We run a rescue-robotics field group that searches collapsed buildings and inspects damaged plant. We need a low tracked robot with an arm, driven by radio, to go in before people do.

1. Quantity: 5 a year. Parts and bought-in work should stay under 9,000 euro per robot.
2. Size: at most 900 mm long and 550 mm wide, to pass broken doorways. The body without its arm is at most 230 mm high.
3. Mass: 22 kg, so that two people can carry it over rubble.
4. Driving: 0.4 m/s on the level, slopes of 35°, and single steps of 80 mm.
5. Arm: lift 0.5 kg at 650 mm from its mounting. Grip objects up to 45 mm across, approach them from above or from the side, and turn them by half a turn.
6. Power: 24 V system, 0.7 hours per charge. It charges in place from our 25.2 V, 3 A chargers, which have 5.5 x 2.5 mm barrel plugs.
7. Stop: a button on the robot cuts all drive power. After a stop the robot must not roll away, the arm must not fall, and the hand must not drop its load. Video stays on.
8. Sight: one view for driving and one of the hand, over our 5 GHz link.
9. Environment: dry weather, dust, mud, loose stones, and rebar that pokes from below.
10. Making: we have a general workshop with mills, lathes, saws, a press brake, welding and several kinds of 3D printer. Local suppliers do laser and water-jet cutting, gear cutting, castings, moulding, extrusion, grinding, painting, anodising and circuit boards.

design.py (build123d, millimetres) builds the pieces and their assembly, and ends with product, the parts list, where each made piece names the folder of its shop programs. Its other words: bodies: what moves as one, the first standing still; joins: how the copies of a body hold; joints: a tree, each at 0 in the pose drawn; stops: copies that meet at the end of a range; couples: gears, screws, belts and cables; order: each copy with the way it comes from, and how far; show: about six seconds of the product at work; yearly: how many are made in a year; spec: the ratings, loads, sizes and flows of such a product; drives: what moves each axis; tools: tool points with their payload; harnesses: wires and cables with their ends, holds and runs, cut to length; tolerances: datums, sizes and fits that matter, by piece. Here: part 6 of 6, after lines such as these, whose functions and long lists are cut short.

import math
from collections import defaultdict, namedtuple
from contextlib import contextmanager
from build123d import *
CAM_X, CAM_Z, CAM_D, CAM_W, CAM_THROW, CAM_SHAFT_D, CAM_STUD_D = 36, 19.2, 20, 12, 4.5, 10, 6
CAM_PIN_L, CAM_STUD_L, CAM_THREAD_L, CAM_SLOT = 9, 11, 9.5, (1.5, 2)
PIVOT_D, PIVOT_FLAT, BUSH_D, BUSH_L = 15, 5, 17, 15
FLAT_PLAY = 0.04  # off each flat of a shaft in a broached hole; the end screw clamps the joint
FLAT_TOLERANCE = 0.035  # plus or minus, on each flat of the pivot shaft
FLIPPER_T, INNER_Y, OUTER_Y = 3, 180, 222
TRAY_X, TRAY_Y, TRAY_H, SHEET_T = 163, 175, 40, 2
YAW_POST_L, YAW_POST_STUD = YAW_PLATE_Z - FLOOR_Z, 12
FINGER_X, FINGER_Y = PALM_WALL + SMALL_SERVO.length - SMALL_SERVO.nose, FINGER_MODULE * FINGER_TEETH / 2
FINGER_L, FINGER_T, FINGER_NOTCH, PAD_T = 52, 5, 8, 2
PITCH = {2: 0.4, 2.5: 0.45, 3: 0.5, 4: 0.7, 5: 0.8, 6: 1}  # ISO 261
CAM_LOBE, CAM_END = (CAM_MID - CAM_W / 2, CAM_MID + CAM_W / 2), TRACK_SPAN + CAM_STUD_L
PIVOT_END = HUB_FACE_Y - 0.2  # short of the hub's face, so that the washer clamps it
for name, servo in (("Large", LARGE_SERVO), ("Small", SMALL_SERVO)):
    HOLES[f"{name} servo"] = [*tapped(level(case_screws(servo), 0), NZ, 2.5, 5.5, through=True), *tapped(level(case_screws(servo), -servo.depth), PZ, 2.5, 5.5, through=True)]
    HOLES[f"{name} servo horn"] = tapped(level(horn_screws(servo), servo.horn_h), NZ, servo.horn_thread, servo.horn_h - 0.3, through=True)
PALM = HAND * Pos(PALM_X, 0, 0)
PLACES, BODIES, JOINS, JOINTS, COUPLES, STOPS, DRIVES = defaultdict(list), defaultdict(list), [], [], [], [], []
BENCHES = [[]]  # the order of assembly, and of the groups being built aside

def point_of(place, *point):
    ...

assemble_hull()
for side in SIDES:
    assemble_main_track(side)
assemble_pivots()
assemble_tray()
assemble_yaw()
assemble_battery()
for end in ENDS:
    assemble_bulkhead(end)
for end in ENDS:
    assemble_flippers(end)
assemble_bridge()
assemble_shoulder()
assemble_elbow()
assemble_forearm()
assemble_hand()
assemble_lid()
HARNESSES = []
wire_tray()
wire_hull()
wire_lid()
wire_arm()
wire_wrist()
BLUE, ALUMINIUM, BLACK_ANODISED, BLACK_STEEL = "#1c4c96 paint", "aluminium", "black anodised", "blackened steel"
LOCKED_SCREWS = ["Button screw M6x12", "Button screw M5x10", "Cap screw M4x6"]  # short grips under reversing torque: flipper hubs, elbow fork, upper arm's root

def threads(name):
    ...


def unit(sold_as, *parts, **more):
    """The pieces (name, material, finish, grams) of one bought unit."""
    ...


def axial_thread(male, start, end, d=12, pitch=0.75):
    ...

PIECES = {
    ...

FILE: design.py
    **unit("hexagon standoff M5 x 45, male-female, 10 across flats", ("Yaw post", "aluminium", ALUMINIUM, 10.5),
           threads=threads("Yaw post") + axial_thread(True, 0, -YAW_POST_STUD, 5, PITCH[5])),
    **unit("hexagon standoff M4 x 18, female-female, 7 across flats", ("Short lid post", "aluminium", ALUMINIUM, 1.5)),
    **unit("hexagon standoff M4 x 38, female-female, 7 across flats", ("Long lid post", "aluminium", ALUMINIUM, 3.8)),
    **unit("T-slot nut for profile, slot 6, M4, steel", ("Slot nut", "steel", "zinc steel", 2)),
    **unit("shaft circlip DIN 471 25 x 1.2, groove 23.9 x 1.3", ("Circlip", "spring steel", BLACK_STEEL, 1.9), flexible=True),
    **unit("wrapped composite bush 15 x 17 x 15", ("Pivot bush", "mild steel strip with sintered bronze and PTFE lining", "tin-plated steel", 5.7)),
    **unit("buffer bush 9.6 x 20 x 6, polyurethane rubber of 90 Shore A bonded in a steel ring",
           ("Stop buffer", "rubber", "black rubber", 1.1), ("Stop buffer ring", "steel", "zinc steel", 4.1)),
    **unit("throated bronze worm wheel, module 1.25, 32 teeth, for a right-hand one-start worm of 16 pitch diameter, bore 15 H7 with keyway",
           ("Worm wheel", "phosphor bronze", "bronze", 143)),
    **unit("rubber grommet for a 30 mm hole, 30 x 24, 2 mm panel", ("Grommet", "rubber", "black rubber", 3), flexible=True),
    **unit("nylon P-clip 6.4 mm, 10 wide, M4, black", ("Cable clip", "pa6", "black plastic", 0.7), flexible=True),
    **unit("self-adhesive cable tie mount 10 x 10", ("Tie mount", "PA6", "black plastic", 0.2)),
    **unit("self-adhesive cable tie mount 20 x 20", ("Wall tie mount", "PA6", "white plastic", 0.5)),
    **unit("hook-and-loop strap 20 x 400", ("Battery strap", "webbing", "black fabric", 8), flexible=True),
    **unit("hook-and-loop cable strap 12 x 180", ("Arm strap", "webbing", "#a6d437 fabric", 2), flexible=True),
    **unit("cable tie 4.8 x 200", ("Arm tie", "PA6", "#d8dcdc plastic", 1), flexible=True),
    **unit("timing belt T10, 100 wide, endless, 880 long, 88 teeth, with 9 mm cellular rubber tread", ("Main belt", "rubber", "black rubber", 880), flexible=True),
    **unit("timing belt T10, 32 wide, endless, 680 long, 68 teeth, with 9 mm cellular rubber tread", ("Flipper belt", "rubber", "black rubber", 220), flexible=True),
    **unit("planetary gear motor 42 mm, 24 V 150 W, 53:1, 113 rpm, 8 N m, with spring brake and encoder, sealed to IP65",
           ("Track motor", "steel", BLACK_STEEL, 980), ("Track motor shaft", "steel C45", "steel", 45)),
    **unit("worm gear motor 24 V 60 W, 20 rpm, 10 N m, 64 x 40, steel gears, shaft 10 mm in ball bearings, self-locking",
           ("Shoulder motor", "steel and zinc", "black paint", 560), ("Shoulder motor shaft", "steel C45", "steel", 26)),
    **unit("planetary gear motor 26 mm, 24 V 40 W, 215 rpm, 1.1 N m",
           ("Elbow motor", "steel", BLACK_STEEL, 270), ("Elbow motor shaft", "steel C45", "steel", 8)),
    **unit("bus servo 12 V RS-485, 58.5 x 33.5 x 44, 2.5 N m, stall 10.6 N m, 30 rpm, 12-bit multi-turn encoder",
           ("Large servo", "aluminium", "black paint", 160), ("Large servo horn", "aluminium", ALUMINIUM, 5)),
    **unit("bus servo 12 V RS-485, 46.5 x 28.5 x 34, 1 N m, stall 4.1 N m, 46 rpm, 12-bit encoder",
           ("Small servo", "aluminium", "black paint", 79), ("Small servo horn", "aluminium", ALUMINIUM, 3)),
    **unit("hollow-shaft absolute encoder 40 x 11, spring collet for 15 mm, 12 bit, 12 V RS-485", ("Encoder", "PBT-GF30", "black plastic", 16), ("Encoder hub", "PA6", "black plastic", 3)),
    **unit("hollow-shaft absolute encoder 40 x 11 with flange, spring collet for 20 mm, 12 bit, 12 V RS-485",
           ("Yaw encoder", "aluminium", BLACK_ANODISED, 20), ("Yaw encoder hub", "PA6", "black plastic", 3)),
    **unit("sealed crossed roller slewing bearing, bore 20, 70 across, 12 high, rings with screw holes",
           ("Slewing outer ring", "bearing steel", "ground steel", 205), ("Slewing inner ring", "bearing steel", "ground steel", 85)),
    **unit("lithium battery pack in a hard case, 6S2P 22.2 V 12 Ah, with balancing protection circuit, thermistor and a 40 A fuse at its terminal",
           ("Battery", "ABS", "#30343a plastic", 1640)),
    **unit("dual dc motor driver module 24 V 2 x 15 A, CAN, with a hardware enable input, encoder inputs and brake outputs",
           ("Motor driver", "FR4", "#b81c28 plastic", 60), ("Driver heat sink", "aluminium", ALUMINIUM, 32)),
    **unit("fanless computer 9-36 V 15 W, with 5 GHz radio, tilt sensor, two video inputs and a camera supply", ("Computer", "aluminium", "dark grey paint", 330)),
    **unit("dc converter module 24 V (15 to 36 V) to 12 V 10 A", ("Converter", "aluminium", "black paint", 100)),
    **unit("self-adhesive panel antenna 5 GHz, 95 x 58, with coax lead", ("Antenna", "ABS", "white plastic", 20)),
    **unit("wide-angle video camera 12 V 1 W, 24 x 24", ("Drive camera", "ABS", "black plastic", 16)),
    **unit("video camera 12 V 1 W, 24 x 24", ("Hand camera", "ABS", "white plastic", 16)),
    **unit("LED spot lamp 12 V 1 W, 16 x 30", ("Lamp", "aluminium", ALUMINIUM, 10)),
    **unit("emergency stop button 16 mm, red 29 mm mushroom, latching, turn to release, 2 NC, 24 V 2 A", ("Stop button", "PA6", "red plastic", 15), threads=axial_thread(True, -10, 0, 16, 1)),
    **unit("panel nut M16 x 1, 18 across flats", ("Stop button nut", "brass", "nickel", 1.4), threads=axial_thread(False, 0, 2, 16, 1)),
    **unit("panel socket for a 5.5 x 2.5 barrel plug, 12 mm bushing, 30 V 5 A", ("Charge socket", "PA6", "#4a3222 plastic", 5), threads=axial_thread(True, -9, 0)),
    **unit("toggle switch 28 V 50 A, 12 mm bushing, screw clamps for 6 mm2", ("Main switch", "PA6", "white plastic", 28), threads=axial_thread(True, -SHEET_T, 6)),
    **unit("panel nut M12 x 0.75, 14 across flats", ("Panel nut", "brass", "nickel", 1), threads=axial_thread(False, 0, 2))}
PIECES["Tension cam"]["threads"] = axial_thread(True, CAM_END, CAM_END - CAM_THREAD_L, CAM_STUD_D, PITCH[CAM_STUD_D])
for name in LOCKED_SCREWS:
    PIECES[name]["bought"] += " precoated with medium thread lock"

product = {
    "name": "Tracked rescue robot with four passive flippers and an arm",
    "yearly": 5,
    "pieces": PIECES,
    "bodies": dict(BODIES),
    "joins": JOINS,
    "joints": JOINTS,  # the controller keeps the hand off the body and the ground, and the arm folded across steep slopes
    "stops": STOPS,
    "couples": COUPLES,
    "drives": DRIVES,  # speeds hold at 24 V, while the pack falls from 25.2 to 20
    "tools": [{"on": "Palm-1", "at": point_of(PALM, FINGER_X + FINGER_L - FINGER_NOTCH, 0, 0), "payload_kg": 0.5}],
    "order": BENCHES[0],
    "harnesses": HARNESSES,
    "tolerances": {"Pivot shaft": {"features": [{"at": [side * (PIVOT_FLAT - FLAT_PLAY), 0, end * (OUTER_Y + PIVOT_END) / 2], "place": FLAT_TOLERANCE}
                                                for side in (-1, 1) for end in (-1, 1)]}},
    "show": [
        {"move": {"front flippers": 28, "rear flippers": 14}, "seconds": 0.8},
        {"move": {"left track": 360, "right track": 360, "front flippers": 0, "rear flippers": 0}, "seconds": 1.2},
        {"move": {"yaw": -35, "shoulder": -95, "elbow": 45, "wrist pitch": -25, "gripper": 26}, "seconds": 1.6},
        {"move": {"wrist roll": 80, "gripper": -5}, "seconds": 0.8},
        {"move": {"yaw": 40, "shoulder": -40, "elbow": 50, "forearm roll": 80, "wrist pitch": 40, "wrist roll": 0}, "seconds": 1.4},
        {"move": {"yaw": 0, "shoulder": 0, "elbow": 0, "forearm roll": 0, "wrist pitch": 0, "gripper": 0}, "seconds": 1.2}],
    "spec": {"grams": 22000, "size": [None, 473, None], "volts": 24, "run_hours": 0.7}}
